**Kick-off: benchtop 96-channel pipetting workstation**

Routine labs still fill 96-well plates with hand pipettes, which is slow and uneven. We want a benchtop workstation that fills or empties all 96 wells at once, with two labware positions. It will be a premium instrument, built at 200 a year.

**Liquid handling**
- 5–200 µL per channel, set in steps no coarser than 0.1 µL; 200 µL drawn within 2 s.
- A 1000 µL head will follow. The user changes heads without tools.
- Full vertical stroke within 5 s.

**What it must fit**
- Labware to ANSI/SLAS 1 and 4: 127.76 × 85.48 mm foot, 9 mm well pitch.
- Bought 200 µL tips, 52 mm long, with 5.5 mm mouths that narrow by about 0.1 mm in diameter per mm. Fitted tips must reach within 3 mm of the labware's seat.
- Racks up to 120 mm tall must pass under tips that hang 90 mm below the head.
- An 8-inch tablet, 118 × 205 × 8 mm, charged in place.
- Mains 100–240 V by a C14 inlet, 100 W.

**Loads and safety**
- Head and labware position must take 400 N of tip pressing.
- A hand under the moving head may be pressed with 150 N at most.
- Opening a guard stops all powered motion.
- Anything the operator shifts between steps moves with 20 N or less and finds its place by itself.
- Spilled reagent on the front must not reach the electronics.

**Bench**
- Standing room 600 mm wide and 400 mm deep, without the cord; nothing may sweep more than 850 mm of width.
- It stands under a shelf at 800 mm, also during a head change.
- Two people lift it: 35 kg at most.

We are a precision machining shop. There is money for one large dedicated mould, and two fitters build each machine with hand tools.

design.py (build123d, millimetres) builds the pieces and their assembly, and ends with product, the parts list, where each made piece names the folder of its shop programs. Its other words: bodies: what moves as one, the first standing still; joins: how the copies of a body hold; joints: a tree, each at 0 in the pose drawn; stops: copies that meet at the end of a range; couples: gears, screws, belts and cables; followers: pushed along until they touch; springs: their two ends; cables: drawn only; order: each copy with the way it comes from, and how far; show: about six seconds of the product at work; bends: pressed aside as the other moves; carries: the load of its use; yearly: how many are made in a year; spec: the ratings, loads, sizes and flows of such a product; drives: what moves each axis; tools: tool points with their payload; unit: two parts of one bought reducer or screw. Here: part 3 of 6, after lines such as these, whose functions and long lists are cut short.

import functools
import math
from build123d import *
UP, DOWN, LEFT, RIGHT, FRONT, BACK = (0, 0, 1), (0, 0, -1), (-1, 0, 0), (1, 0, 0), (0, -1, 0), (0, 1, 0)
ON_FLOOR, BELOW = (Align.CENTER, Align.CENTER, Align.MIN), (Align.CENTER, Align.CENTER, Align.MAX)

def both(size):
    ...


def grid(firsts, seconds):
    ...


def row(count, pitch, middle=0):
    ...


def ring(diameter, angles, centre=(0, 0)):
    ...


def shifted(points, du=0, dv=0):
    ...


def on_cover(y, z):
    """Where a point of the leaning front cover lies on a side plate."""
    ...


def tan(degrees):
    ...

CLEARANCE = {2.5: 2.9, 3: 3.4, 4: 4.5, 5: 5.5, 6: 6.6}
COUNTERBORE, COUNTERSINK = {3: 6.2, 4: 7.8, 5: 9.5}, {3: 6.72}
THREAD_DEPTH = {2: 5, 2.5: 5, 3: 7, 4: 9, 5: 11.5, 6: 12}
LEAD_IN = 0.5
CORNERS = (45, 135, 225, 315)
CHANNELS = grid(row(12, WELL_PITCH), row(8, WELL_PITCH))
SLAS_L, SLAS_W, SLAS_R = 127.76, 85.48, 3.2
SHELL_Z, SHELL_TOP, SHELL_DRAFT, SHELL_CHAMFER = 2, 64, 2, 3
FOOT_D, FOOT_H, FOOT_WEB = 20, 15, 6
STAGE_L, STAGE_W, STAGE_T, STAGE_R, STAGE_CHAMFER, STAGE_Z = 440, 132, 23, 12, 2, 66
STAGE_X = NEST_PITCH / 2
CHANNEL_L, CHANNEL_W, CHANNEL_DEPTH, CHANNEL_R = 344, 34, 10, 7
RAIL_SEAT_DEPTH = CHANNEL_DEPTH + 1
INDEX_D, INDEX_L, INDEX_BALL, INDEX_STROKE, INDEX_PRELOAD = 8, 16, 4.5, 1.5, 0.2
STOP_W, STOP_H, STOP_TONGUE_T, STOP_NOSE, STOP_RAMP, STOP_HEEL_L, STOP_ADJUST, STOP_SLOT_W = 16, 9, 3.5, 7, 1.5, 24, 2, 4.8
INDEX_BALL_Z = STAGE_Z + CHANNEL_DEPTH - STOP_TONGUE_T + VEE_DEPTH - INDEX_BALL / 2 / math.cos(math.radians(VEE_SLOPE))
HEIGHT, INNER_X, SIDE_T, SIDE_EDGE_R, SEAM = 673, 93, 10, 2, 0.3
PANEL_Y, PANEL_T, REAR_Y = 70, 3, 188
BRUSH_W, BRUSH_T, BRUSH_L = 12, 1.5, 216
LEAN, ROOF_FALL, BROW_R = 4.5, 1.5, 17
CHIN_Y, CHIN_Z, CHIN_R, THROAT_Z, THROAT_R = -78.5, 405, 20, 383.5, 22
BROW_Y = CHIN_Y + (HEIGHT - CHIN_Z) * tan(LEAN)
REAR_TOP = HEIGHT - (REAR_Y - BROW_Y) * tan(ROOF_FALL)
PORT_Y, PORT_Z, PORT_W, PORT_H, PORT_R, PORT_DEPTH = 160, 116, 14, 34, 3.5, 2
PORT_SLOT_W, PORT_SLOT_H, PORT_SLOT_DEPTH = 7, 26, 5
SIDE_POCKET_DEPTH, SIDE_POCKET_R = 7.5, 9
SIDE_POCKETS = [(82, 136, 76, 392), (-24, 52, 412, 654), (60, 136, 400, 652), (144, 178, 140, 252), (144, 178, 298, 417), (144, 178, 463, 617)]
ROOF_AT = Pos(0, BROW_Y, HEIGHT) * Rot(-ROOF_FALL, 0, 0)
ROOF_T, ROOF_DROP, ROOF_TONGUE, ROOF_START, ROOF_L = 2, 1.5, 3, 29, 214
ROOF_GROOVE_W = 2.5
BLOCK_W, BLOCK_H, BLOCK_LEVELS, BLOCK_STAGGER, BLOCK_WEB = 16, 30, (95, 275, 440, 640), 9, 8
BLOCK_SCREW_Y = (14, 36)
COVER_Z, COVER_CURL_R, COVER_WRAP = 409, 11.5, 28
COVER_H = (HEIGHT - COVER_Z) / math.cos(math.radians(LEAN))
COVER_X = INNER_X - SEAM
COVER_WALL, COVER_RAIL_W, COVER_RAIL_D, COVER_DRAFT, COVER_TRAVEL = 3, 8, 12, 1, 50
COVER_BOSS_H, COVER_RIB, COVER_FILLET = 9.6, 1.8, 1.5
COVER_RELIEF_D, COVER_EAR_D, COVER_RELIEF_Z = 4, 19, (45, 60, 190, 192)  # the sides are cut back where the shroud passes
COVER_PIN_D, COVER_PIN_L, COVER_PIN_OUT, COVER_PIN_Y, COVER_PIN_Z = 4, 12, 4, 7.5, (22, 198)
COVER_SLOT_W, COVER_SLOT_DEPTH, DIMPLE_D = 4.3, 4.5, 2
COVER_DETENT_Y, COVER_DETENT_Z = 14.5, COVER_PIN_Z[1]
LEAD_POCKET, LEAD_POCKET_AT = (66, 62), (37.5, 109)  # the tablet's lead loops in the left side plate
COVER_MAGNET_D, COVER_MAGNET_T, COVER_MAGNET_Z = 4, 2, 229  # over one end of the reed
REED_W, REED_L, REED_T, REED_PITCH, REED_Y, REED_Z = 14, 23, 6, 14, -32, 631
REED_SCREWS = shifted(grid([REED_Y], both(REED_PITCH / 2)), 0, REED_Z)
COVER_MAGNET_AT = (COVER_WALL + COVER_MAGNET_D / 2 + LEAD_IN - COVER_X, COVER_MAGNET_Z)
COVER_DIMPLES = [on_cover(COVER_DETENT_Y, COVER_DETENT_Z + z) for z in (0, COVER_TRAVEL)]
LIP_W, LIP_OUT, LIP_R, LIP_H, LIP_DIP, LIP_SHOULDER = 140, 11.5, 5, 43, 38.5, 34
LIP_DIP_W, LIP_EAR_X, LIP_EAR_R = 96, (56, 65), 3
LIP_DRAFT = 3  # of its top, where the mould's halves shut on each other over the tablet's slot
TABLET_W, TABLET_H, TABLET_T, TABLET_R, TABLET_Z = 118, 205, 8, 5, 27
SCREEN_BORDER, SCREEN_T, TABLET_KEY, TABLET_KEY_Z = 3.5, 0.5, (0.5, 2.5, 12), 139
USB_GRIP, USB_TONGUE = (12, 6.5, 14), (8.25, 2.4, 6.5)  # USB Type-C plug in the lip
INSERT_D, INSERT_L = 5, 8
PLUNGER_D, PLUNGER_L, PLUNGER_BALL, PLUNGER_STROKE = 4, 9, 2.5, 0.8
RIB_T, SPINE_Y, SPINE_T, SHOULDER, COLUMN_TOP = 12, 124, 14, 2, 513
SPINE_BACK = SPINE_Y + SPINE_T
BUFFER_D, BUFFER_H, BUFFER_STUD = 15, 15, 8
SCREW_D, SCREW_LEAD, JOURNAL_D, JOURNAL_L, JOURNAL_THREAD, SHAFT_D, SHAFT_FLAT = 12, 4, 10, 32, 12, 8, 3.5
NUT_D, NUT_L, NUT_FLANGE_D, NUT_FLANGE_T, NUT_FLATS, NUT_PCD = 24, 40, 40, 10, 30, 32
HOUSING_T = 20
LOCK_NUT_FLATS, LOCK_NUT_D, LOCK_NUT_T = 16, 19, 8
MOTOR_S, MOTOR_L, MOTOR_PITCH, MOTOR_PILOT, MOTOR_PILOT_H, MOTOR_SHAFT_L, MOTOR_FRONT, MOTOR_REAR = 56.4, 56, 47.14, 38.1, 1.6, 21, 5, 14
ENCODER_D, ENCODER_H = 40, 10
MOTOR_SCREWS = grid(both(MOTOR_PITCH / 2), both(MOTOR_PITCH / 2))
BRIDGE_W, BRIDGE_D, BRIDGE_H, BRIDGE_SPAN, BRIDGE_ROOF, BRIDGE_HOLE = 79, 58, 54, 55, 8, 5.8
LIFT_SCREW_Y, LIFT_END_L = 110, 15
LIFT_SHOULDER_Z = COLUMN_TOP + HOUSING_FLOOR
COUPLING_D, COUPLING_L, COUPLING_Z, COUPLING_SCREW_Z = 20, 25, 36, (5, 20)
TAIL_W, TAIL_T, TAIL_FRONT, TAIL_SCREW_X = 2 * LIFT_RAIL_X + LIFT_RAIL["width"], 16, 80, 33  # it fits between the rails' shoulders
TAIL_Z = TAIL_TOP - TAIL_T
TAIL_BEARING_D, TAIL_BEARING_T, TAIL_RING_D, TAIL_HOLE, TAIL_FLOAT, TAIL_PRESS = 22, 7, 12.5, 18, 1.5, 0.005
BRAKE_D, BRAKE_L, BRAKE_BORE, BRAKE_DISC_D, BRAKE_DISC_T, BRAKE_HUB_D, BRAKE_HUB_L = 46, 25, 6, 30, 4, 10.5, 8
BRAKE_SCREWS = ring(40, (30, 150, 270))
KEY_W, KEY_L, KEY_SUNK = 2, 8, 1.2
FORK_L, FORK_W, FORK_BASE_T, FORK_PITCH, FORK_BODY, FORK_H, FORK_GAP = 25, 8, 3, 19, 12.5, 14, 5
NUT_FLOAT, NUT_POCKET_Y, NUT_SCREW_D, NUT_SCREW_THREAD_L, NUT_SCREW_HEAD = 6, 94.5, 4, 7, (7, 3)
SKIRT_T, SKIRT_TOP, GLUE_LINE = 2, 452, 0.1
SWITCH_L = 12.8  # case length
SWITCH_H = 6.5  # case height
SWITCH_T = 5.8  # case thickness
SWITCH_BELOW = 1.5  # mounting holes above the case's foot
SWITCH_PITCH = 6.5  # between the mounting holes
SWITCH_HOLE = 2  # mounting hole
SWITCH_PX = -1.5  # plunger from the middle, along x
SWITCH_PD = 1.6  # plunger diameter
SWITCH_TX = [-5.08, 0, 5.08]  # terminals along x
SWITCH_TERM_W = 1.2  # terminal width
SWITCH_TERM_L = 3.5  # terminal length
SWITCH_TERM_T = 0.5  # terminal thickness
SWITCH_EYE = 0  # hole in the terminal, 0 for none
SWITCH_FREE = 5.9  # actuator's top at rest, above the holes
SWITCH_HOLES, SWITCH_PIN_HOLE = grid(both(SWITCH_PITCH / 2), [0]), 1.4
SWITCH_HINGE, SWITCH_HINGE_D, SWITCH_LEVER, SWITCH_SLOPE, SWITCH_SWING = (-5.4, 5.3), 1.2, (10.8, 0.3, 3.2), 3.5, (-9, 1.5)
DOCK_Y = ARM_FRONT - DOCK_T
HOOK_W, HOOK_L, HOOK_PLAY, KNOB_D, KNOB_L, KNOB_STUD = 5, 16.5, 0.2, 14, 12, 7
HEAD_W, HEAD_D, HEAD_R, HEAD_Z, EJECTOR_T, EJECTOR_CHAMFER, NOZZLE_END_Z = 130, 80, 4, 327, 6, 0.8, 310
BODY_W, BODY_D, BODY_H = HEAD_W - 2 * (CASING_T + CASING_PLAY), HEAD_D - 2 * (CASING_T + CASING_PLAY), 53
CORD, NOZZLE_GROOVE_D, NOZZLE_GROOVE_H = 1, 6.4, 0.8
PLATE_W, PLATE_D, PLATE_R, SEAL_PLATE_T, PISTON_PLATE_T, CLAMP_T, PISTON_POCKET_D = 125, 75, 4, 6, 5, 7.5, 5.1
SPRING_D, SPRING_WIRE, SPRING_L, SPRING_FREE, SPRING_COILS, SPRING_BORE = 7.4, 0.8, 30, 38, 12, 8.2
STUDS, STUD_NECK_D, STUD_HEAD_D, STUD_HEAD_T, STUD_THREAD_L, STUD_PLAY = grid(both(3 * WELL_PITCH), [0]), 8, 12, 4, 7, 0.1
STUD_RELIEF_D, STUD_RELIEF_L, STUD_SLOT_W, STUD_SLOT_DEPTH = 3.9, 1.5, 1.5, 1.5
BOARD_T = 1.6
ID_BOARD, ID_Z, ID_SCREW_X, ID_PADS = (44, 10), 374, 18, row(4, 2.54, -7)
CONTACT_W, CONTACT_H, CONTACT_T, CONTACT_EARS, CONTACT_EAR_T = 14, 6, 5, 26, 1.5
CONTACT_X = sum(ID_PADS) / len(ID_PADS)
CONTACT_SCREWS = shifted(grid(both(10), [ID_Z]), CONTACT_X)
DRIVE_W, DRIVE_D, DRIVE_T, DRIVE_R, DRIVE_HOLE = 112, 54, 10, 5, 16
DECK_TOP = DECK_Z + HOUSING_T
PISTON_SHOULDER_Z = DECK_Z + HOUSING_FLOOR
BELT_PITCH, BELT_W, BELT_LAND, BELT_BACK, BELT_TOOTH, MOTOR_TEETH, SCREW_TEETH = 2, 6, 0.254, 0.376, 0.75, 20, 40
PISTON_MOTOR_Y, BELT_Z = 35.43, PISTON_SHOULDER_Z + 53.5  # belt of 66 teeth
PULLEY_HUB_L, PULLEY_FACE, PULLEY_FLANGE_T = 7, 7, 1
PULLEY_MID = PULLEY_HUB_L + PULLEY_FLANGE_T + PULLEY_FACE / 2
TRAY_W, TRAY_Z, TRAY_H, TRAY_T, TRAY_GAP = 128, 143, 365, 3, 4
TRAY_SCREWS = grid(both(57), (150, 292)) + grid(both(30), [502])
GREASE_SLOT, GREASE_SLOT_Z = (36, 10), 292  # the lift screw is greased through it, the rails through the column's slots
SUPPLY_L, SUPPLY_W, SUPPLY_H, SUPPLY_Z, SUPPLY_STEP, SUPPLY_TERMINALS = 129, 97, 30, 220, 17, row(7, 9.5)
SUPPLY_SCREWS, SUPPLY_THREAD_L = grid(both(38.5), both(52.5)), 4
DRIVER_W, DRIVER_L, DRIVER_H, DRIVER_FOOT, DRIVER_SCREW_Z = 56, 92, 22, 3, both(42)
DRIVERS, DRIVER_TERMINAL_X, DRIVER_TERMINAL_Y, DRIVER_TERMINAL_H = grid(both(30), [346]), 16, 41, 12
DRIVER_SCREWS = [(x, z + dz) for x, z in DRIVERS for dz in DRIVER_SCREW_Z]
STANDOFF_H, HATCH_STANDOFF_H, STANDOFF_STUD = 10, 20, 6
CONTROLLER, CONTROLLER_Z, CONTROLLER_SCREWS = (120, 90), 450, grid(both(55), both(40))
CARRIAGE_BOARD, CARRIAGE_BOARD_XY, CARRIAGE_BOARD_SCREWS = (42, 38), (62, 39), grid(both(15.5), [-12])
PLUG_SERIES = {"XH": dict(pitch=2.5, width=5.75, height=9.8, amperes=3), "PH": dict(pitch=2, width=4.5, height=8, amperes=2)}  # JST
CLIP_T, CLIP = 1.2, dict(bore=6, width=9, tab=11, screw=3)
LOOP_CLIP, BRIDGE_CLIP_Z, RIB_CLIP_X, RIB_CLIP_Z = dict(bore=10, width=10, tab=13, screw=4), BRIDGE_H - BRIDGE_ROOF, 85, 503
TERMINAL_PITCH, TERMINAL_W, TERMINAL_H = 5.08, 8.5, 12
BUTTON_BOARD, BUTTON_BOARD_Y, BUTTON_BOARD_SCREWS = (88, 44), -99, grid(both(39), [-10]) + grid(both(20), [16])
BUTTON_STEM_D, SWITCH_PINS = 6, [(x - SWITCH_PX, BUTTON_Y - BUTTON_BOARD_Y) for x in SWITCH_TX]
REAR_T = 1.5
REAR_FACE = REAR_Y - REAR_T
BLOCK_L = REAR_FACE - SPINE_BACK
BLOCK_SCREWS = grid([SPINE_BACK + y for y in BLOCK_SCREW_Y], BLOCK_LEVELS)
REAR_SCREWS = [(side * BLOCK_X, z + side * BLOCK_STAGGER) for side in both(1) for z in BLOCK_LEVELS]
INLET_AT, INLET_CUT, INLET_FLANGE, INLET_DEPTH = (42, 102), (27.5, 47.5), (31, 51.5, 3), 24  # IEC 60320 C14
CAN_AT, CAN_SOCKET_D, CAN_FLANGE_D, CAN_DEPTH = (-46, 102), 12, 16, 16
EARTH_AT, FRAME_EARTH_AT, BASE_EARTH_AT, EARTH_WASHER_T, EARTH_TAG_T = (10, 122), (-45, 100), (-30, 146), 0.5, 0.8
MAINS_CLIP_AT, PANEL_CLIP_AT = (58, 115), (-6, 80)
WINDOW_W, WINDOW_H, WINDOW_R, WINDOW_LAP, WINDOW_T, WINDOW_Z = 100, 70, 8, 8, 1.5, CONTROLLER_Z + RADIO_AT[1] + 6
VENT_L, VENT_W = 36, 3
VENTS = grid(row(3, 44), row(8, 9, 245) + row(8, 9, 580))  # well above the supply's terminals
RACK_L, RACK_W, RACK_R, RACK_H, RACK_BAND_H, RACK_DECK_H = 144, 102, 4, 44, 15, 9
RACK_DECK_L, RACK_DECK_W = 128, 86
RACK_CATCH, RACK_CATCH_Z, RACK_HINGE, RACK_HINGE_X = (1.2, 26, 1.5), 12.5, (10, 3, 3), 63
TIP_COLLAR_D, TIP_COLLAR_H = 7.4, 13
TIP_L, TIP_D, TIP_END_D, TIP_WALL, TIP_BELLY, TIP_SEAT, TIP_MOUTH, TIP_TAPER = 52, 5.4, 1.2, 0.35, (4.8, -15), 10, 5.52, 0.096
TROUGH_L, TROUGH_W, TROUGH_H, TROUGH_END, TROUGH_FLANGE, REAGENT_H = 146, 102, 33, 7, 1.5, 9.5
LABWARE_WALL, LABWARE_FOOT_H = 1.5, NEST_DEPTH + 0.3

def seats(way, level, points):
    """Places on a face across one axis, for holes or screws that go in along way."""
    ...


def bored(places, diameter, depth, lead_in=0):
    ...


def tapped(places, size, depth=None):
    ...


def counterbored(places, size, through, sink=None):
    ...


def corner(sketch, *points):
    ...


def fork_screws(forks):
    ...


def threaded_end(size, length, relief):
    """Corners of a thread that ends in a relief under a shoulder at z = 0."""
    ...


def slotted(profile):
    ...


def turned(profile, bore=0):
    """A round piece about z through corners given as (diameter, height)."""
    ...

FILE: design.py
def make_ejector_spring():
    with BuildPart() as spring:
        Cylinder(SPRING_D / 2, SPRING_L, align=ON_FLOOR)
        Hole(SPRING_D / 2 - SPRING_WIRE)
    return spring.part


def stud_profile():
    neck = DRIVE_T + STUD_PLAY
    return threaded_end(5, STUD_THREAD_L, STUD_RELIEF_D) + [
        (STUD_NECK_D, 0), (STUD_NECK_D, neck), (STUD_HEAD_D - 2 * LEAD_IN, neck), (STUD_HEAD_D, neck + LEAD_IN), (STUD_HEAD_D, neck + STUD_HEAD_T)]


def make_drive_stud():
    return slotted(stud_profile())


# Covers

def side_plate(side):
    """The white side plate on that side; its inner face is at x = 0."""
    outward, outside = (side, 0, 0), side * SIDE_T
    with BuildPart() as plate:
        with BuildSketch(Plane.YZ) as outline:
            Polygon((PANEL_Y, SHELL_TOP + SEAM), (REAR_Y, SHELL_TOP + SEAM), (REAR_Y, REAR_TOP), (BROW_Y, HEIGHT), (CHIN_Y, CHIN_Z), (PANEL_Y, THROAT_Z), align=None)
            fillet(corner(outline, (BROW_Y, HEIGHT)), BROW_R)
            fillet(corner(outline, (CHIN_Y, CHIN_Z)), CHIN_R)
            fillet(corner(outline, (PANEL_Y, THROAT_Z)), THROAT_R)
        extrude(amount=outside)
        fillet(plate.faces().sort_by(Axis.X)[-(side > 0)].edges(), SIDE_EDGE_R)
        with BuildSketch(Plane.YZ):
            for front, back, low, high in SIDE_POCKETS:
                with Locations(((front + back) / 2, (low + high) / 2)):
                    RectangleRounded(back - front, high - low, SIDE_POCKET_R)
            if side < 0:
                with Locations(on_cover(*LEAD_POCKET_AT)):
                    RectangleRounded(*LEAD_POCKET, SIDE_POCKET_R, rotation=-LEAN)
        extrude(amount=side * SIDE_POCKET_DEPTH, mode=Mode.SUBTRACT)
        with BuildSketch(Plane.YZ):  # guides of the front cover
            with Locations(*[on_cover(COVER_PIN_Y, z + COVER_TRAVEL / 2) for z in COVER_PIN_Z]):
                SlotOverall(COVER_TRAVEL + COVER_PIN_D, COVER_SLOT_W, rotation=90 - LEAN)
        extrude(amount=side * COVER_SLOT_DEPTH, mode=Mode.SUBTRACT)
        groove = (ROOF_AT * Pos(0, ROOF_START + ROOF_L, -ROOF_DROP - ROOF_GROOVE_W / 2)).position
        with BuildSketch(Plane.YZ):  # groove of the top cover
            with Locations((groove.Y, groove.Z)):
                SlotCenterToCenter(2 * ROOF_L, ROOF_GROOVE_W, rotation=-ROOF_FALL)
        extrude(amount=side * (ROOF_TONGUE + SEAM), mode=Mode.SUBTRACT)
        with Locations(*seats(outward, 0, COVER_DIMPLES)):
            Cone(0, DIMPLE_D / 2, DIMPLE_D / 2, align=BELOW, mode=Mode.SUBTRACT)
        tapped(seats(outward, 0, BLOCK_SCREWS), 4, 6.2)
        if side < 0:
            tapped(seats(outward, 0, REED_SCREWS), 3, 6)
        else:
            with BuildSketch(Plane.YZ.offset(outside)):
                with Locations((PORT_Y, PORT_Z)):
                    RectangleRounded(PORT_W, PORT_H, PORT_R)
            extrude(amount=-PORT_DEPTH, mode=Mode.SUBTRACT)
            with BuildSketch(Plane.YZ.offset(outside)):
                with Locations((PORT_Y, PORT_Z)):
                    SlotOverall(PORT_SLOT_H, PORT_SLOT_W, rotation=90)
            extrude(amount=-PORT_SLOT_DEPTH, mode=Mode.SUBTRACT)
    return plate.part


def make_right_side_plate():
    return side_plate(1)


def make_left_side_plate():
    return side_plate(-1)


def make_cover_block():
    with BuildPart() as block:
        Box(BLOCK_W, BLOCK_L, BLOCK_H, align=(Align.CENTER, Align.MIN, Align.CENTER))
        bored(seats(RIGHT, -BLOCK_W / 2, grid(BLOCK_SCREW_Y, [0])), CLEARANCE[4], BLOCK_W)
        counterbored(seats(FRONT, BLOCK_L, [(0, -BLOCK_STAGGER)]), 4, BLOCK_L, BLOCK_L - BLOCK_WEB)
        tapped(seats(FRONT, BLOCK_L, [(0, BLOCK_STAGGER)]), 3)
    return block.part


def brow(y, below=0):
    return y, COVER_H + y * tan(LEAN - ROOF_FALL) - below


def cover_outline():
    side = zip((COVER_RAIL_D, COVER_RELIEF_D, COVER_RELIEF_D, COVER_EAR_D), COVER_RELIEF_Z)
    return [(0, 0), (COVER_RAIL_D, 0), *side, brow(COVER_EAR_D, COVER_RAIL_D), brow(COVER_WRAP, COVER_RAIL_D), brow(COVER_WRAP), brow(0)]


def drafted(outline, end=-LIP_OUT, draft=COVER_DRAFT):
    """An outline of the cover's face, drawn out toward the front with the mould's draft."""
    return extrude(Plane.XZ.offset(-COVER_RAIL_D) * outline, COVER_RAIL_D - end, dir=FRONT, taper=draft, mode=Mode.PRIVATE)


def inside_corners(room, *sides):
    """The edges round a room's walls on these sides, without those of its open back."""
    back, *walls = [room.faces().sort_by(Axis((0, 0, 0), side))[-1] for side in (BACK, *sides)]
    return ShapeList(dict.fromkeys(edge for wall in walls for edge in wall.edges() if edge not in back.edges()))


def lip_top():
    """All that lies under the lip's shoulders, ears and dip; they have their sizes at the middle of the tablet."""
    ear_in, ear_out = LIP_EAR_X
    half = [(LIP_W, -LIP_H), (LIP_W, LIP_SHOULDER), (ear_out + 1, LIP_SHOULDER), (ear_out, LIP_H), (ear_in, LIP_H), (LIP_DIP_W / 2, LIP_DIP)]
    with BuildSketch() as face:
        Polygon(*half, *[(-x, z) for x, z in reversed(half)], align=None)
        fillet(corner(face, *[(x, z) for w, z in half[3:] for x in both(w)]), LIP_EAR_R)
        offset(amount=(COVER_RAIL_D + TABLET_T / 2) * tan(LIP_DRAFT), kind=Kind.INTERSECTION)
    return drafted(face.sketch, draft=LIP_DRAFT)

def cover_lip():
    """The lip that holds the tablet."""
    with BuildSketch() as face:
        Rectangle(LIP_W, 2 * LIP_H, align=(Align.CENTER, Align.MIN))
    with BuildPart() as lip:
        add(drafted(face.sketch))
        add(lip_top(), mode=Mode.INTERSECT)
        with BuildSketch(Plane.YZ) as section:
            Polygon((-LIP_OUT, 0), (COVER_WRAP, 0), (COVER_WRAP, 2 * LIP_H), (-LIP_OUT, 2 * LIP_H), align=None)
            fillet(corner(section, (-LIP_OUT, 0)), COVER_CURL_R + COVER_WALL)
        extrude(amount=LIP_W, both=True, mode=Mode.INTERSECT)
        with BuildSketch():
            with Locations((0, -LIP_OUT)):
                RectangleRounded(LIP_W, 4 * LIP_OUT, LIP_R, align=(Align.CENTER, Align.MIN))
        extrude(amount=2 * LIP_H, mode=Mode.INTERSECT)
    return lip.part


def lip_hollow():
    """The room under the lip's shelf."""
    front = COVER_WALL - LIP_OUT
    with BuildSketch() as face:
        with Locations((0, COVER_WALL)):
            Rectangle(LIP_W - 2 * COVER_WALL, TABLET_Z - 2 * COVER_WALL, align=(Align.CENTER, Align.MIN))
    with BuildPart() as hollow:
        add(drafted(face.sketch, front))
        fillet(hollow.edges().filter_by(Axis.X).sort_by_distance((0, front, 0))[0], COVER_CURL_R)
        fillet(inside_corners(hollow, LEFT, RIGHT, UP), COVER_FILLET)
    return hollow.part


def tablet_slot():
    """The room for the tablet over the lip's shelf, with the hollows of the ears and shoulders."""
    shelf = TABLET_Z - (COVER_RAIL_D + TABLET_T) * tan(COVER_DRAFT)
    steps = [(LIP_W / 2 - COVER_WALL, LIP_SHOULDER - COVER_WALL), (LIP_EAR_X[1] - COVER_WALL, LIP_H - COVER_WALL), (TABLET_W / 2 + 2 * LEAD_IN, 2 * LIP_H)]
    with BuildSketch() as face:
        with Locations((0, shelf)):
            for x, top in steps:
                RectangleRounded(2 * x, top - shelf, COVER_FILLET + (COVER_RAIL_D + LIP_OUT) * tan(COVER_DRAFT), align=(Align.CENTER, Align.MIN))
    with BuildPart() as slot:
        add(drafted(face.sketch, COVER_WALL - LIP_OUT))
        fillet(inside_corners(slot, FRONT), COVER_FILLET)
        add(cover_lip(), mode=Mode.INTERSECT)
    return slot.part


def cover_panel(wall=0):
    """The panel between its drafted sides; with a wall, the room inside it."""
    beyond = 2 * COVER_WRAP
    with BuildPart() as panel:
        with BuildSketch(Plane.YZ) as side:
            Polygon(*([(wall, wall), (beyond, wall), brow(beyond, wall), brow(wall, wall)] if wall else cover_outline()), align=None)
            fillet(corner(side, (wall, wall)), COVER_CURL_R - wall)
            fillet(corner(side, brow(wall, wall)), BROW_R - wall)
        extrude(amount=COVER_X, both=True)
        for way in both(1):
            split(bisect_by=Plane((way * (COVER_X - wall), COVER_WRAP, 0), z_dir=(way, -tan(COVER_DRAFT), 0)), keep=Keep.BOTTOM)
        if wall:
            fillet(inside_corners(panel, LEFT, RIGHT), COVER_FILLET)
    return panel.part


def pin_bosses(z):
    with BuildSketch() as bosses:
        with Locations(*grid(both(COVER_X - COVER_RAIL_W / 2 - LEAD_IN), [z])):
            Rectangle(COVER_RAIL_W - 2 * LEAD_IN, COVER_BOSS_H)
            Rectangle(COVER_RAIL_W - 2 * LEAD_IN - 2 * COVER_RIB, COVER_BOSS_H - 2 * COVER_RIB, mode=Mode.SUBTRACT)
    return bosses.sketch


@functools.cache
def cover_moulding():
    with BuildSketch() as magnet_boss:
        with Locations(COVER_MAGNET_AT):
            Circle(COVER_MAGNET_D / 2 + COVER_RIB)
            Circle(COVER_MAGNET_D / 2 - LEAD_IN, mode=Mode.SUBTRACT)
    bosses = [*zip(map(pin_bosses, COVER_PIN_Z), (COVER_RAIL_D, COVER_EAR_D)), (magnet_boss.sketch, COVER_EAR_D)]
    with BuildPart() as cover:
        add([cover_panel(), cover_lip()])
        add([cover_panel(COVER_WALL), lip_hollow()], mode=Mode.SUBTRACT)
        add(tablet_slot(), mode=Mode.SUBTRACT)
        for outline, depth in bosses:
            extrude(Plane.XZ.offset(-COVER_WALL) * outline, depth - COVER_WALL, dir=BACK, taper=COVER_DRAFT)
        with BuildSketch(Plane.XY.offset(TABLET_Z)):  # seat of the tablet's plug
            with Locations((0, -(TABLET_T + USB_GRIP[1]) / 2)):
                Trapezoid(USB_GRIP[0] + 2 * SEAM, COVER_RAIL_D, 90 - COVER_DRAFT, rotation=180, align=(Align.CENTER, Align.MAX))
        extrude(amount=COVER_WALL + LEAD_IN, both=True, mode=Mode.SUBTRACT)
        bored(seats(FRONT, COVER_EAR_D, [COVER_MAGNET_AT]), COVER_MAGNET_D + 2 * GLUE_LINE, COVER_MAGNET_T)
    return cover.part


def make_front_cover():
    with BuildPart() as cover:
        add(cover_moulding())
        for way in (LEFT, RIGHT):
            bored(seats(way, -way[0] * COVER_X, grid([COVER_PIN_Y], COVER_PIN_Z)), COVER_PIN_D + GLUE_LINE, COVER_RAIL_W)
            bored(seats(way, -way[0] * COVER_X, [(COVER_DETENT_Y, COVER_DETENT_Z)]), INSERT_D, COVER_RAIL_W)
    return cover.part


def make_top_cover():
    with BuildPart() as cover:
        with BuildSketch():
            Rectangle(2 * (INNER_X + ROOF_TONGUE), ROOF_L, align=(Align.CENTER, Align.MIN))
        extrude(amount=ROOF_T)
    return cover.part


def make_rear_panel():
    with BuildPart() as panel:
        with BuildSketch(Plane.XZ):
            with Locations((0, SHELL_TOP + SEAM)):
                Rectangle(2 * COVER_X, REAR_TOP - SHELL_TOP - 2 * SEAM, align=(Align.CENTER, Align.MIN))
            with Locations(*VENTS):
                SlotOverall(VENT_L, VENT_W, mode=Mode.SUBTRACT)
            with Locations(INLET_AT):
                Rectangle(*INLET_CUT, mode=Mode.SUBTRACT)
            with Locations((0, WINDOW_Z)):
                RectangleRounded(WINDOW_W, WINDOW_H, WINDOW_R, mode=Mode.SUBTRACT)
        extrude(amount=-REAR_T)
        bored(seats(BACK, 0, REAR_SCREWS), CLEARANCE[3] + LEAD_IN, REAR_T)
        bored(seats(BACK, 0, [CAN_AT]), CAN_SOCKET_D + 2 * GLUE_LINE, REAR_T)
        bored(seats(BACK, 0, [EARTH_AT]), CLEARANCE[4], REAR_T)
        bored(seats(BACK, 0, shifted([PANEL_CLIP_AT], 0, CLIP["tab"])), CLEARANCE[3], REAR_T)
    return panel.part


def make_radio_window():
    """Its rim, under z = 0, lies on the outside of the rear panel; the raised field locates it in the opening."""
    with BuildPart() as window:
        for by, height in ((WINDOW_LAP, -WINDOW_T), (-SEAM, REAR_T)):
            with BuildSketch():
                RectangleRounded(WINDOW_W + 2 * by, WINDOW_H + 2 * by, WINDOW_R + by)
            extrude(amount=height)
    return window.part


# Electrics

def make_electronics_tray():
    with BuildPart() as tray:
        with BuildSketch(Plane.XZ):
            with Locations((0, TRAY_Z)):
                RectangleRounded(TRAY_W, TRAY_H, PLATE_R, align=(Align.CENTER, Align.MIN))
            with Locations((0, GREASE_SLOT_Z)):
                SlotOverall(*GREASE_SLOT, mode=Mode.SUBTRACT)
        extrude(amount=-TRAY_T)
        bored(seats(BACK, 0, TRAY_SCREWS), CLEARANCE[4], TRAY_T)
        bored(seats(BACK, 0, shifted(SUPPLY_SCREWS, 0, SUPPLY_Z)), CLEARANCE[3], TRAY_T)
        bored(seats(BACK, 0, DRIVER_SCREWS + shifted(CONTROLLER_SCREWS, 0, CONTROLLER_Z)), 3, TRAY_T)
    return tray.part


def circuit_board(size, holes, hole):
    with BuildPart() as board:
        Box(*size, BOARD_T, align=ON_FLOOR)
        bored(seats(UP, 0, holes), hole, BOARD_T)
    return board.part


def make_controller_board():
    return circuit_board(CONTROLLER, CONTROLLER_SCREWS, 3.2)


def make_button_board():
    with BuildPart() as board:
        add(circuit_board(BUTTON_BOARD, BUTTON_BOARD_SCREWS, 3.2))
        bored(seats(UP, 0, SWITCH_PINS), SWITCH_PIN_HOLE, BOARD_T)
    return board.part


def make_carriage_board():
    return circuit_board(CARRIAGE_BOARD, CARRIAGE_BOARD_SCREWS, 3.2)


def make_identity_board():
    return circuit_board(ID_BOARD, grid(both(ID_SCREW_X), [0]), 2.7)


# Standard parts

SCREW_HEADS = {  # diameter, height, socket across flats
    "ISO4762": {2: (3.8, 2, 1.5), 2.5: (4.5, 2.5, 2), 3: (5.5, 3, 2.5), 4: (7, 4, 3), 5: (8.5, 5, 4), 6: (10, 6, 5)},
    "ISO7380": {2.5: (4.7, 1.3, 1.5), 3: (5.7, 1.65, 2), 4: (7.6, 2.2, 2.5)},
    "ISO10642": {3: (COUNTERSINK[3], 1.86, 2)},
}
NUTS = {3: (5.5, 2.4), 4: (7, 3.2), 12: (15, 2.5)}  # across flats, height


@functools.cache
def make_screw(standard, size, length):
    with BuildPart() as screw:
        Cylinder(size / 2, length, align=BELOW)
        chamfer(screw.edges().sort_by(Axis.Z)[0], 0.12 * size)
        if standard == "ISO4026":
            height, key, sunk = 0, size / 2, length / 3
        elif standard == "ISO10642":
            head, cone, key = SCREW_HEADS[standard][size]
            height, sunk = 0, 0.6 * cone
            Cone(size / 2, head / 2, cone, align=BELOW)
        else:
            head, height, key = SCREW_HEADS[standard][size]
            sunk = 0.55 * height
            Cylinder(head / 2, height, align=ON_FLOOR)
            fillet(screw.edges().sort_by(Axis.Z)[-1], 0.85 * height if standard == "ISO7380" else 0.1 * size)
        with BuildSketch(Plane.XY.offset(height)):
            RegularPolygon(key / 2, 6, major_radius=False)
        extrude(amount=-sunk, mode=Mode.SUBTRACT)
    return screw.part


def make_shoulder_screw():
    """Its shoulder stands on z = 0."""
    (head, height), length = NUT_SCREW_HEAD, NUT_FLANGE_T + NUT_FLOAT
    with BuildPart() as screw:
        add(turned([(3, -NUT_SCREW_THREAD_L), (3, 0), (NUT_SCREW_D, 0), (NUT_SCREW_D, length), (head, length), (head, length + height)]))
        with BuildSketch(Plane.XY.offset(length + height)):
            RegularPolygon(NUT_SCREW_D / 4, 6, major_radius=False)
        extrude(amount=-height / 2, mode=Mode.SUBTRACT)
    return screw.part


def make_hex_nut(size):
    flats, height = NUTS[size]
    with BuildPart() as nut:
        with BuildSketch():
            RegularPolygon(flats / 2, 6, major_radius=False)
            Circle(size / 2, mode=Mode.SUBTRACT)
        extrude(amount=height)
    return nut.part


def make_lock_nut():
    with BuildPart() as nut:
        with BuildSketch():
            Rectangle(LOCK_NUT_FLATS, LOCK_NUT_FLATS)
            Circle(LOCK_NUT_D / 2, mode=Mode.INTERSECT)
            Circle(JOURNAL_D / 2, mode=Mode.SUBTRACT)
        extrude(amount=LOCK_NUT_T)
    return nut.part


def make_sleeve(outside, bore, length):
    with BuildPart() as sleeve:
        Cylinder(outside / 2, length, align=ON_FLOOR)
        Hole(bore / 2)
    return sleeve.part


def make_dowel(diameter, length):
    with BuildPart() as dowel:
        Cylinder(diameter / 2, length, align=ON_FLOOR)
        chamfer(dowel.edges().filter_by(GeomType.CIRCLE), min(diameter, length) / 10)
    return dowel.part


def make_o_ring(bore):
    with BuildPart() as o_ring:
        Torus((bore + CORD) / 2, CORD / 2)
    return o_ring.part


def make_foot():
    with BuildPart() as foot:
        Cone(0.4 * FOOT_D, FOOT_D / 2, FOOT_H, align=ON_FLOOR)
        Hole(CLEARANCE[4] / 2)
        bored(seats(UP, 0, [(0, 0)]), 9, FOOT_H - FOOT_WEB)
    return foot.part


def make_buffer():
    with BuildPart() as buffer:
        Cylinder(BUFFER_D / 2, BUFFER_H, align=ON_FLOOR)
        Cylinder(2, BUFFER_STUD, align=BELOW)
    return buffer.part


def rail_section(rail, play=0):
    with BuildSketch() as section:
        Rectangle(rail["width"] + 2 * play, rail["height"] + play, align=(Align.CENTER, Align.MIN))
        with Locations(*grid(both(rail["width"] / 2 + play), [0.65 * rail["height"]])):
            Rectangle(rail["width"] - rail["waist"], 0.25 * rail["height"] - 2 * play, mode=Mode.SUBTRACT)
    return Plane.YZ * section.sketch


def make_rail(rail):
    with BuildPart() as bar:
        extrude(rail_section(rail), rail["length"] / 2, both=True)
        holes = seats(DOWN, rail["height"], grid(row(rail["holes"], rail["pitch"]), [0]))
        bored(holes, rail["hole"], rail["height"])
        bored(holes, rail["head"], rail["sink"])
    return bar.part


def make_rail_block(rail):
    with BuildPart() as block:
        with Locations((0, 0, rail["gap"])):
            Box(rail["steel_l"], rail["block_w"], rail["top"] - rail["gap"], align=ON_FLOOR)
            Box(rail["block_l"], rail["block_w"] - 1, rail["top"] - rail["gap"] - 1, align=ON_FLOOR)  # end caps with wipers
        extrude(rail_section(rail, 0.03), rail["block_l"], both=True, mode=Mode.SUBTRACT)
        bored(seats(DOWN, rail["top"], block_holes(rail)), rail["screw"], rail["deep"])
    return block.part


def block_holes(rail):
    return grid(both(rail["along"] / 2), both(rail["across"] / 2))


def make_ball_screw(thread, end, tail=False):
    """Its shoulder is at z = 0, the journal and drive end above it; tail: a journal and keyed brake seat below the thread."""
    with BuildPart() as screw:
        Cylinder(SCREW_D / 2, thread, align=BELOW)
        Cylinder(JOURNAL_D / 2, JOURNAL_L, align=ON_FLOOR)
        Cylinder(SHAFT_D / 2, JOURNAL_L + end, align=ON_FLOOR)
        chamfer(screw.edges().sort_by(Axis.Z)[-1], LEAD_IN)
        with Locations((0, -SHAFT_FLAT, JOURNAL_L + 2)):
            Box(SHAFT_D, SHAFT_D, end, align=(Align.CENTER, Align.MAX, Align.MIN), mode=Mode.SUBTRACT)
        if tail:
            with Locations((0, 0, -thread)):
                Cylinder((SHAFT_D + TAIL_PRESS) / 2, TAIL_BEARING_T + 2, align=BELOW)  # k5
                Cylinder(BRAKE_BORE / 2, TAIL_T + BRAKE_HUB_L + 2, align=BELOW)
            with Locations((0, KEY_SUNK - BRAKE_BORE / 2, -thread - TAIL_T)):
                Box(KEY_W, KEY_W, KEY_L, align=(Align.CENTER, Align.MAX, Align.MAX), mode=Mode.SUBTRACT)
    return screw.part


def make_ball_nut():
    """The flange stands on z = 0, the body hangs below it."""
    with BuildPart() as nut:
        with BuildSketch():
            Circle(NUT_FLANGE_D / 2)
            Rectangle(NUT_FLANGE_D, NUT_FLATS, mode=Mode.INTERSECT)
        extrude(amount=NUT_FLANGE_T)
        Cylinder(NUT_D / 2, NUT_L - NUT_FLANGE_T, align=BELOW)
        Hole(SCREW_D / 2)
        bored(seats(UP, 0, ring(NUT_PCD, (0, 180, *CORNERS))), CLEARANCE[4], NUT_FLANGE_T)
    return nut.part


def make_key():
    with BuildPart() as key:
        Box(KEY_W, KEY_W, KEY_L, align=(Align.CENTER, Align.MAX, Align.MAX))
    return key.part


def motor_length(top, tall):
    with BuildPart() as body:
        with Locations((0, 0, top)):
            Box(MOTOR_S, MOTOR_S, tall, align=BELOW)
        chamfer(body.edges().filter_by(Axis.Z), 4)
        if top:  # room for the screw heads
            with Locations(*[(x, y, top) for x, y in grid(both(MOTOR_S / 2), both(MOTOR_S / 2))]):
                Box(19, 19, tall, align=BELOW, mode=Mode.SUBTRACT)
    return body.part


def make_motor_flange():
    with BuildPart() as flange:
        add(motor_length(0, MOTOR_FRONT))
        Cylinder(MOTOR_PILOT / 2, MOTOR_PILOT_H, align=ON_FLOOR)
        bored(seats(DOWN, MOTOR_PILOT_H, [(0, 0)]), SHAFT_D + 0.1, MOTOR_PILOT_H + MOTOR_FRONT - 1)
        bored(seats(DOWN, 0, MOTOR_SCREWS), 5.1, MOTOR_FRONT)
    return flange.part


def make_motor_stator():
    with BuildPart() as stator:
        add(motor_length(-MOTOR_FRONT, MOTOR_L - MOTOR_FRONT))
        with Locations((0, -MOTOR_S / 2, MOTOR_REAR / 2 - MOTOR_L)):  # socket of the windings
            Box(16, 8, 8)
    return stator.part


def make_motor_encoder():
    with BuildPart() as encoder:
        Cylinder(ENCODER_D / 2, ENCODER_H, align=BELOW)
        chamfer(encoder.edges().sort_by(Axis.Z)[0], 1)
        with Locations((0, -ENCODER_D / 2, -1)):
            Box(14, 8, ENCODER_H - 2, align=BELOW)
    return encoder.part


def make_motor_shaft():
    with BuildPart() as shaft:
        with Locations((0, 0, MOTOR_SHAFT_L)):
            Cylinder(SHAFT_D / 2, MOTOR_SHAFT_L + MOTOR_FRONT - 1, align=BELOW)
        chamfer(shaft.edges().sort_by(Axis.Z)[-1], LEAD_IN)
        with Locations((0, SHAFT_FLAT, MOTOR_SHAFT_L)):
            Box(SHAFT_D, SHAFT_D, 16, align=(Align.CENTER, Align.MIN, Align.MAX), mode=Mode.SUBTRACT)
    return shaft.part


def make_coupling():
    with BuildPart() as coupling:
        Cylinder(COUPLING_D / 2, COUPLING_L, align=ON_FLOOR)
        with Locations(*[(0, 0, z) for z in row(3, 2.5, COUPLING_L / 2)]):  # bellows
            add(make_sleeve(COUPLING_D + 1, COUPLING_D - 5, 0.8), mode=Mode.SUBTRACT)
        Hole(SHAFT_D / 2)
        bored(seats(BACK, -COUPLING_D / 2, grid([0], COUPLING_SCREW_Z)), 4, COUPLING_D / 2)
    return coupling.part


def make_brake_body():
    with BuildPart() as body:
        with Locations((0, 0, -BRAKE_DISC_T)):
            Cylinder(BRAKE_D / 2, BRAKE_L - BRAKE_DISC_T, align=BELOW)
        with Locations(*BRAKE_SCREWS):
            Cylinder(2.5, BRAKE_DISC_T, align=BELOW)
        Hole(BRAKE_HUB_D / 2 + 1)
        bored(seats(DOWN, 0, BRAKE_SCREWS), 3.2, BRAKE_L)
    return body.part


def make_brake_rotor():
    with BuildPart() as rotor:
        Cylinder(BRAKE_DISC_D / 2, BRAKE_DISC_T, align=BELOW)
        Cylinder(BRAKE_HUB_D / 2, BRAKE_HUB_L, align=BELOW)
        Hole(BRAKE_BORE / 2)
        Box(KEY_W, BRAKE_BORE / 2 + 1, BRAKE_HUB_L, align=(Align.CENTER, Align.MAX, Align.MAX), mode=Mode.SUBTRACT)
    return rotor.part


def pitch_radius(teeth):
    return teeth * BELT_PITCH / (2 * math.pi)


def pulley_hub(teeth):
    return 16 if teeth == MOTOR_TEETH else 20


def make_pulley(teeth):
    radius = pitch_radius(teeth) - BELT_LAND
    with BuildPart() as pulley:
        Cylinder(pulley_hub(teeth) / 2, PULLEY_HUB_L, align=ON_FLOOR)
        with Locations((0, 0, PULLEY_HUB_L), (0, 0, PULLEY_HUB_L + PULLEY_FLANGE_T + PULLEY_FACE)):
            Cylinder(radius + 1.8, PULLEY_FLANGE_T, align=ON_FLOOR)
        with BuildSketch(Plane.XY.offset(PULLEY_HUB_L + PULLEY_FLANGE_T)):
            Circle(radius)
            with PolarLocations(radius, teeth):
                Rectangle(2 * BELT_TOOTH, 0.6 * BELT_PITCH, mode=Mode.SUBTRACT)
        extrude(amount=PULLEY_FACE)
        Hole(SHAFT_D / 2)
        bored(seats(BACK, -pulley_hub(teeth) / 2, [(0, PULLEY_HUB_L / 2)]), 3, pulley_hub(teeth) / 2)
    return pulley.part


def belt_outline(offset):
    large, small = pitch_radius(SCREW_TEETH) + offset, pitch_radius(MOTOR_TEETH) + offset
    lean = math.degrees(math.asin((large - small) / PISTON_MOTOR_Y))
    with BuildSketch() as outline:
        Circle(large)
        with Locations((0, PISTON_MOTOR_Y)):
            Circle(small)
        Polygon(*ring(2 * large, (180 - lean, lean)), *ring(2 * small, (lean, 180 - lean), (0, PISTON_MOTOR_Y)), align=None)
    return outline.sketch


def make_belt():
    lean = math.degrees(math.asin((pitch_radius(SCREW_TEETH) - pitch_radius(MOTOR_TEETH)) / PISTON_MOTOR_Y))
    land = pitch_radius(SCREW_TEETH) - BELT_LAND
    with BuildPart() as belt:
        with BuildSketch():
            add(belt_outline(BELT_BACK))
            add(belt_outline(-BELT_LAND), mode=Mode.SUBTRACT)
            with Locations(*[Rot(0, 0, side * lean) * Pos(side * land, along) for side in both(1) for along in row(13, BELT_PITCH, PISTON_MOTOR_Y / 2)]):
                Rectangle(1.2 * BELT_TOOTH, BELT_PITCH / 2)  # teeth on the two straight runs only
        extrude(amount=BELT_W / 2, both=True)
    return belt.part


def make_plunger_body(diameter, length, ball):
    with BuildPart() as body:
        Cylinder(diameter / 2, length, align=BELOW)
        chamfer(body.edges().filter_by(GeomType.CIRCLE), 0.08 * diameter)
        bored(seats(DOWN, 0, [(0, 0)]), ball - 0.03, 0.15)  # rolled in, keeps the ball
        bored(seats(DOWN, -0.15, [(0, 0)]), ball + 0.1, 0.6 * length)
        with Locations((0, 0, -length)):
            Box(diameter, 0.15 * diameter, 0.18 * diameter, align=ON_FLOOR, mode=Mode.SUBTRACT)
    return body.part


def make_insert():
    with BuildPart() as insert:
        Cylinder(INSERT_D / 2, INSERT_L, align=BELOW)
        Hole(PLUNGER_D / 2)
    return insert.part


def make_plunger_ball(diameter, proud):
    with BuildPart() as ball:
        with Locations((0, 0, proud - diameter / 2)):
            Sphere(diameter / 2)
    return ball.part


def make_knob():
    with BuildPart() as knob:
        Cylinder(KNOB_D / 2, KNOB_L, align=ON_FLOOR)
        chamfer(knob.edges().sort_by(Axis.Z)[-1], 2 * LEAD_IN)
        Cylinder(2, KNOB_STUD, align=BELOW)
    return knob.part


def make_fork_sensor():
    with BuildPart() as sensor:
        with BuildSketch():
            RectangleRounded(FORK_L, FORK_W, FORK_W / 4)
        extrude(amount=FORK_BASE_T)
        Box(FORK_BODY, FORK_W, FORK_H, align=ON_FLOOR)
        with Locations((0, 0, FORK_BASE_T)):
            Box(FORK_GAP, FORK_W, FORK_H, align=ON_FLOOR, mode=Mode.SUBTRACT)
        bored(seats(UP, 0, fork_screws([(0, 0)])), 3.2, FORK_BASE_T)
    return sensor.part


def make_reed_switch():
    with BuildPart() as switch:
        Box(REED_T, REED_W, REED_L, align=(Align.MIN, Align.CENTER, Align.CENTER))
        bored(seats(RIGHT, 0, grid([0], both(REED_PITCH / 2))), 3.2, REED_T)
    return switch.part


def make_contact_block():
    reach = DOCK_Y - BODY_D / 2 - BOARD_T
    with BuildPart() as block:
        Box(CONTACT_EARS, CONTACT_H, CONTACT_EAR_T, align=ON_FLOOR)
        Box(CONTACT_W, CONTACT_H, CONTACT_T, align=ON_FLOOR)
        with Locations(*shifted(grid(ID_PADS, [0]), -CONTACT_X)):
            Cylinder(0.5, reach, align=ON_FLOOR)
        bored(seats(UP, 0, shifted(CONTACT_SCREWS, -CONTACT_X, -ID_Z)), 2.7, CONTACT_EAR_T)
    return block.part


def make_cable_clip(bore, width, tab, screw):
    """The ring lies along z and touches the face x = 0; the tab points to +y."""
    outside = bore / 2 + CLIP_T
    with BuildPart() as clip:
        with BuildSketch():
            with Locations((outside, 0)):
                Circle(outside)
            Rectangle(2 * CLIP_T, tab + width / 2, align=(Align.MIN, Align.MIN))
            with Locations((outside, 0)):
                Circle(bore / 2, mode=Mode.SUBTRACT)
        extrude(amount=width / 2, both=True)
        bored(seats(RIGHT, 0, [(tab, 0)]), CLEARANCE[screw], 2 * CLIP_T)
    return clip.part


def make_lead_clip(bore, width, pad, pad_t, flare):
    """The open ring lies along z; the pad sticks to the face x = 0."""
    outside = bore / 2 + CLIP_T
    with BuildPart() as clip:
        with BuildSketch():
            with Locations((outside, 0)):
                Circle(outside)
                Circle(bore / 2, mode=Mode.SUBTRACT)
                Trapezoid(bore, outside, 90 - flare, rotation=90, align=(Align.CENTER, Align.MAX), mode=Mode.SUBTRACT)
        extrude(amount=width / 2, both=True)
        Box(pad_t, pad, pad, align=(Align.MIN, Align.CENTER, Align.CENTER))
    return clip.part


def make_brush_strip():
    with BuildPart() as strip:
        Box(BRUSH_W, BRUSH_T, BRUSH_L, align=(Align.CENTER, Align.MIN, Align.MAX))
    return strip.part


def standoff_thread(height):
    return min(THREAD_DEPTH[3], height - 2)


def make_standoff(height):
    with BuildPart() as standoff:
        with BuildSketch():
            RegularPolygon(2.5, 6, major_radius=False)
        extrude(amount=height)
        Cylinder(1.5, STANDOFF_STUD, align=BELOW)
        bored(seats(DOWN, height, [(0, 0)]), 3, standoff_thread(height))
    return standoff.part


def make_power_supply():
    """It lies on z = 0, its terminals at -y."""
    with BuildPart() as supply:
        Box(SUPPLY_W, SUPPLY_L, SUPPLY_H, align=ON_FLOOR)
        with Locations((0, -SUPPLY_L / 2, SUPPLY_H / 3)):
            Box(SUPPLY_W, SUPPLY_STEP, SUPPLY_H, align=(Align.CENTER, Align.MIN, Align.MIN), mode=Mode.SUBTRACT)
        with Locations(*[(x, (SUPPLY_STEP - SUPPLY_L) / 2, SUPPLY_H / 3) for x in SUPPLY_TERMINALS]):
            Box(8, SUPPLY_STEP - 3, SUPPLY_H / 3, align=ON_FLOOR)
        with Locations((0, (SUPPLY_STEP - SUPPLY_L) / 2, 2 * SUPPLY_H / 3)):  # insulating cover of the terminals
            Box(SUPPLY_TERMINALS[-1] - SUPPLY_TERMINALS[0] + 12, SUPPLY_STEP, 1.5, align=ON_FLOOR)
        with Locations(*[(x, y, SUPPLY_H) for x, y in grid(row(9, 9), row(3, 34, SUPPLY_STEP / 2))]):  # vents
            Box(4, 28, 1, align=BELOW, mode=Mode.SUBTRACT)
        bored(seats(UP, 0, SUPPLY_SCREWS), 3, SUPPLY_THREAD_L)
    return supply.part


def make_stepper_driver():
    with BuildPart() as driver:
        Box(DRIVER_W, DRIVER_L, DRIVER_FOOT, align=ON_FLOOR)
        Box(DRIVER_W, DRIVER_L - 16, DRIVER_H, align=ON_FLOOR)
        with Locations(*[(x, 0, DRIVER_H) for x in row(7, 5)]):  # cooling ribs
            Box(2.5, DRIVER_L - 30, 3, align=BELOW, mode=Mode.SUBTRACT)
        with Locations(*[(x, y, DRIVER_FOOT) for x, y in grid(both(DRIVER_TERMINAL_X), both(DRIVER_TERMINAL_Y))]):  # plug-in terminals
            Box(20, 6, DRIVER_TERMINAL_H, align=ON_FLOOR)
        bored(seats(UP, 0, grid([0], DRIVER_SCREW_Z)), CLEARANCE[3], DRIVER_FOOT)
    return driver.part


def make_plug(series, poles):
    """A keyed JST header with its plug, centred on its row of pins along x."""
    size = PLUG_SERIES[series]
    length = (poles + 1) * size["pitch"]
    with BuildPart() as plug:
        Box(length, size["width"], 0.72 * size["height"], align=ON_FLOOR)
        Box(length - 1.6, size["width"] - 1.6, size["height"], align=ON_FLOOR)
    return plug.part


def make_terminal():
    with BuildPart() as terminal:
        Box(2 * TERMINAL_PITCH + 2, TERMINAL_W, TERMINAL_H, align=ON_FLOOR)
        bored(seats(DOWN, TERMINAL_H, grid(both(TERMINAL_PITCH / 2), [0])), 3.5, 2)
    return terminal.part


def make_switch_case():
    top = SWITCH_H - SWITCH_BELOW
    with BuildPart() as case:
        with Locations((0, top - SWITCH_H / 2, SWITCH_T / 2)):
            Box(SWITCH_L, SWITCH_H, SWITCH_T)
        chamfer(case.edges().filter_by(Axis.Z), 0.4)
        with Locations((-SWITCH_PITCH / 2, 0, SWITCH_T / 2), (SWITCH_PITCH / 2, 0, SWITCH_T / 2)):
            Cylinder(SWITCH_HOLE / 2, SWITCH_T, mode=Mode.SUBTRACT)
        with Locations(Location((SWITCH_PX, top - 1, SWITCH_T / 2), (90, 0, 0))):
            Cylinder(SWITCH_PD / 2 + 0.05, 2.4, mode=Mode.SUBTRACT)  # the plunger's guide
        with BuildSketch(Plane.XY.offset(SWITCH_T - 1.2)):
            with Locations((0, top - SWITCH_H / 2)):
                Rectangle(SWITCH_L, SWITCH_H)
                Rectangle(SWITCH_L - 0.4, SWITCH_H - 0.4, mode=Mode.SUBTRACT)
        extrude(amount=0.15, mode=Mode.SUBTRACT)  # joint of case and cover
    return case.part


def make_switch_plunger():
    foot = SWITCH_H - SWITCH_BELOW - 1.2
    with BuildPart() as plunger:
        with Locations(Location((SWITCH_PX, (SWITCH_FREE + foot) / 2, SWITCH_T / 2), (90, 0, 0))):
            Cylinder(SWITCH_PD / 2, SWITCH_FREE - foot)
        fillet(plunger.edges().group_by(Axis.Y)[-1], SWITCH_PD / 5)
    return plunger.part


def make_switch_terminals():
    with BuildPart() as tabs:
        with Locations(*[(x, -SWITCH_BELOW - SWITCH_TERM_L / 2, SWITCH_T / 2) for x in SWITCH_TX]):
            Box(SWITCH_TERM_T, SWITCH_TERM_L, SWITCH_TERM_W)
        if SWITCH_EYE:
            with Locations(*[Location((x, -SWITCH_BELOW - SWITCH_TERM_L + 2.2, SWITCH_T / 2), (0, 90, 0)) for x in SWITCH_TX]):
                Cylinder(SWITCH_EYE / 2, 2, mode=Mode.SUBTRACT)
    return tabs.part


def make_lever_switch():
    """Its two holes lie on the x axis, and it is pressed from +y."""
    with BuildPart() as case:
        with Locations((0, SWITCH_H / 2 - SWITCH_BELOW)):
            Box(SWITCH_L, SWITCH_H, SWITCH_T)
        chamfer(case.edges().filter_by(Axis.Z), 0.4)
        bored(seats(DOWN, SWITCH_T / 2, SWITCH_HOLES), SWITCH_HOLE + 0.1, SWITCH_T)
        with Locations(SWITCH_HINGE):
            Cylinder((SWITCH_HINGE_D + 0.1) / 2, SWITCH_LEVER[2] + 0.2, mode=Mode.SUBTRACT)
    return case.part


def make_switch_lever():
    with BuildPart() as lever:
        with Locations(Pos(*SWITCH_HINGE) * Rot(0, 0, SWITCH_SLOPE)):
            Cylinder(SWITCH_HINGE_D / 2, SWITCH_LEVER[2])
            Box(*SWITCH_LEVER, align=(Align.MIN, Align.CENTER, Align.CENTER))
    return lever.part


def make_mains_inlet():
    """Its flange lies on z = 0; the cord plugs in from +z, the switch is at +y."""
    with BuildPart() as inlet:
        with BuildSketch():
            RectangleRounded(*INLET_FLANGE[:2], 2)
        extrude(amount=INLET_FLANGE[2])
        Box(INLET_CUT[0] - 0.4, INLET_CUT[1] - 0.4, INLET_DEPTH, align=BELOW)
        with BuildSketch(Plane.XY.offset(INLET_FLANGE[2])):
            with Locations((0, -13.5)):
                Polygon((-12.3, -8.3), (12.3, -8.3), (12.3, 3.3), (7.3, 8.3), (-7.3, 8.3), (-12.3, 3.3), align=None)
        extrude(amount=-16.5, mode=Mode.SUBTRACT)
        with Locations((-7, -15.5, 1), (7, -15.5, 1), (0, -11.5, 1)):  # pins, and their tabs behind
            Box(2, 4, INLET_DEPTH + 9, align=BELOW)
        with Locations((0, 14, INLET_FLANGE[2])):  # rocker
            Box(18, 12.6, 2.5, align=ON_FLOOR)
        with Locations((0, 0.3, INLET_FLANGE[2])):  # fuse drawer
            Box(23, 7, 0.6, align=ON_FLOOR)
        with BuildSketch(Plane.XZ):  # snaps
            for side in both(1):
                root = side * (INLET_CUT[0] / 2 - 0.5)
                Polygon(*[(root, -REAR_T - 0.05), (root + side * 1.2, -REAR_T - 0.05), (root, -REAR_T - 7)][::-side], align=None)
        extrude(amount=4, both=True)
    return inlet.part


def make_can_socket():
    with BuildPart() as socket:
        Cylinder(CAN_FLANGE_D / 2, 2, align=ON_FLOOR)
        Cylinder(CAN_SOCKET_D / 2, CAN_DEPTH, align=BELOW)
        bored(seats(DOWN, 2, [(0, 0)]), CAN_SOCKET_D - 3, 8)
    return socket.part


def make_tablet_plug():
    with BuildPart() as plug:
        with Locations((0, -TABLET_T / 2, 0)):
            Box(*USB_GRIP, align=BELOW)
            Box(*USB_TONGUE, align=ON_FLOOR)
    return plug.part


def make_earth_tag():
    with BuildPart() as tag:
        with BuildSketch():
            Circle(4)
            Rectangle(4, 16, align=(Align.CENTER, Align.MAX))
            Circle(2.15, mode=Mode.SUBTRACT)
        extrude(amount=EARTH_TAG_T)
    return tag.part

def make_tablet():
    with BuildPart() as tablet:
        with BuildSketch(Plane.XZ):
            RectangleRounded(TABLET_W, TABLET_H, TABLET_R, align=(Align.CENTER, Align.MIN))
        extrude(amount=TABLET_T - SCREEN_T)
        fillet(tablet.edges().group_by(Axis.Y)[0] + tablet.edges().group_by(Axis.Y)[-1], 1.2)
        with Locations((TABLET_W / 2, (SCREEN_T - TABLET_T) / 2, TABLET_KEY_Z)):
            Box(*TABLET_KEY, align=(Align.MIN, Align.CENTER, Align.CENTER))
        with Locations((0, -TABLET_T / 2, 0)):
            Box(*[size + GLUE_LINE for size in USB_TONGUE], align=ON_FLOOR, mode=Mode.SUBTRACT)
    return tablet.part


def make_tablet_screen():
    with BuildPart() as screen:
        with BuildSketch(Plane.XZ.offset(TABLET_T)):
            with Locations((0, TABLET_H / 2)):
                RectangleRounded(TABLET_W - 2 * SCREEN_BORDER, TABLET_H - 3 * SCREEN_BORDER, 1)
        extrude(amount=-SCREEN_T)
    return screen.part


def labware_box(length, width, height, end=LABWARE_WALL, flange=0):
    """An open box on an ANSI/SLAS foot; end: the thickness of its short walls."""
    with BuildPart() as box:
        with BuildSketch():
            RectangleRounded(SLAS_L, SLAS_W, SLAS_R)
        extrude(amount=LABWARE_FOOT_H)
        with BuildSketch(Plane.XY.offset(LABWARE_FOOT_H)):
            RectangleRounded(length, width, RACK_R)
        extrude(amount=height)
        if flange:
            with BuildSketch(Plane.XY.offset(LABWARE_FOOT_H)):
                RectangleRounded(length + 2 * flange, width + 2 * flange, RACK_R)
            extrude(amount=flange)
        with BuildSketch(Plane.XY.offset(LABWARE_FOOT_H + LABWARE_WALL)):
            RectangleRounded(length - 2 * end, width - 2 * LABWARE_WALL, RACK_R - LABWARE_WALL)
        extrude(amount=height, mode=Mode.SUBTRACT)
    return box.part


def make_rack_deck():
    with BuildPart() as deck:
        for inset, mode in ((0, Mode.ADD), (LABWARE_WALL, Mode.SUBTRACT)):
            for length, width, height in ((RACK_L, RACK_W, RACK_BAND_H), (RACK_DECK_L, RACK_DECK_W, RACK_BAND_H + RACK_DECK_H)):
                with BuildSketch():
                    RectangleRounded(length - 2 * inset, width - 2 * inset, RACK_R - inset)
                extrude(amount=height - inset, mode=mode)
        with Locations(*[(x, 0, RACK_CATCH_Z) for x in both(RACK_L / 2)]):  # catches for its lid
            Box(*RACK_CATCH, mode=Mode.SUBTRACT)
        with Locations(*[(x, RACK_W / 2, RACK_BAND_H) for x in both(RACK_HINGE_X)]):  # and the lid's hinge lugs
            Box(*RACK_HINGE, align=(Align.CENTER, Align.MAX, Align.MIN))
        bored(seats(DOWN, RACK_BAND_H + RACK_DECK_H, CHANNELS), TIP_D + 0.2, LABWARE_WALL)
    return deck.part


def tip_socket(depth):
    """The bore of a tip below its mouth."""
    return TIP_MOUTH - depth * TIP_TAPER


def make_tip():
    end, (belly_d, belly_z) = TIP_COLLAR_H - TIP_L, TIP_BELLY
    with BuildPart() as tip:
        with BuildSketch(Plane.XZ):
            Polygon((TIP_END_D / 2, end), (belly_d / 2, belly_z), (TIP_D / 2, 0), (TIP_COLLAR_D / 2 - TIP_WALL, 0), (TIP_COLLAR_D / 2, TIP_COLLAR_H),
                    (tip_socket(0) / 2, TIP_COLLAR_H), (tip_socket(TIP_COLLAR_H) / 2, 0), (belly_d / 2 - TIP_WALL, belly_z), (TIP_END_D / 2 - TIP_WALL, end), align=None)
        revolve(axis=Axis.Z)
    return tip.part


def make_reagent():
    with BuildPart() as liquid:
        with BuildSketch():
            RectangleRounded(TROUGH_L - 2 * TROUGH_END, TROUGH_W - 2 * LABWARE_WALL, RACK_R - LABWARE_WALL)
        extrude(amount=REAGENT_H)
    return liquid.part


# Where the units stand

def lying(origin, along, up):
    return Plane(origin, x_dir=along, z_dir=up).location


def on_back(x, y, z, turn=0):
    """On an upright face that looks to the rear."""
    return lying((x, y, z), LEFT, BACK) * Rot(0, 0, turn)


def on_front(x, y, z):
    return lying((x, y, z), RIGHT, FRONT)


STAGE_AT, HEAD_AT = Pos(STAGE_X, 0, STAGE_Z), Pos(0, 0, HEAD_Z)
STAGE_RAIL_Z, STAGE_ENDS = STAGE_Z + RAIL_SEAT_DEPTH, [STAGE_AT * Rot(0, 0, turn) for turn in (0, 180)]
STAGE_STOPS = [end * Pos(STAGE_X, 0, CHANNEL_DEPTH - STOP_H) for end in STAGE_ENDS]
INDEX_PROUD = INDEX_STROKE - INDEX_PRELOAD
INDEX_AT = Pos(0, 0, INDEX_BALL_Z + INDEX_BALL / 2 - INDEX_PROUD)
DRIVE_AXES = [Pos(0, LIFT_SCREW_Y, LIFT_SHOULDER_Z), Pos(0, 0, PISTON_SHOULDER_Z)]
BRIDGES = [Pos(0, LIFT_SCREW_Y, COLUMN_TOP + HOUSING_T), Pos(0, PISTON_MOTOR_Y, DECK_TOP)]
MOTORS = [BRIDGES[0] * Pos(0, 0, BRIDGE_H) * Rot(180, 0, 0), BRIDGES[1] * Pos(0, 0, BRIDGE_H) * Rot(0, 0, 90) * Rot(180, 0, 0)]
COUPLING_AT, BRAKE_AT = DRIVE_AXES[0] * Pos(0, 0, COUPLING_Z), Pos(0, LIFT_SCREW_Y, TAIL_Z)
SCREW_PULLEY_AT = Pos(0, 0, BELT_Z - PULLEY_MID)
MOTOR_PULLEY_AT = Pos(0, PISTON_MOTOR_Y, BELT_Z + PULLEY_MID) * Rot(0, 0, 90) * Rot(0, 180, 0)
BRIDGE_CLIPS = [BRIDGES[1] * lying((side * BRIDGE_W / 2, LOOP_CLIP["tab"], BRIDGE_CLIP_Z), (side, 0, 0), (0, 0, -side)) for side in both(1)]
RIB_CLIPS = [lying((side * (RIB_CLIP_X - LOOP_CLIP["tab"]), SPINE_BACK, RIB_CLIP_Z), BACK, (0, 0, -side)) for side in both(1)]
SPINE_CLIP, PANEL_CLIP = lying((MAINS_CLIP_AT[0], SPINE_BACK, MAINS_CLIP_AT[1]), BACK, DOWN), lying((PANEL_CLIP_AT[0], REAR_FACE, PANEL_CLIP_AT[1]), FRONT, LEFT)
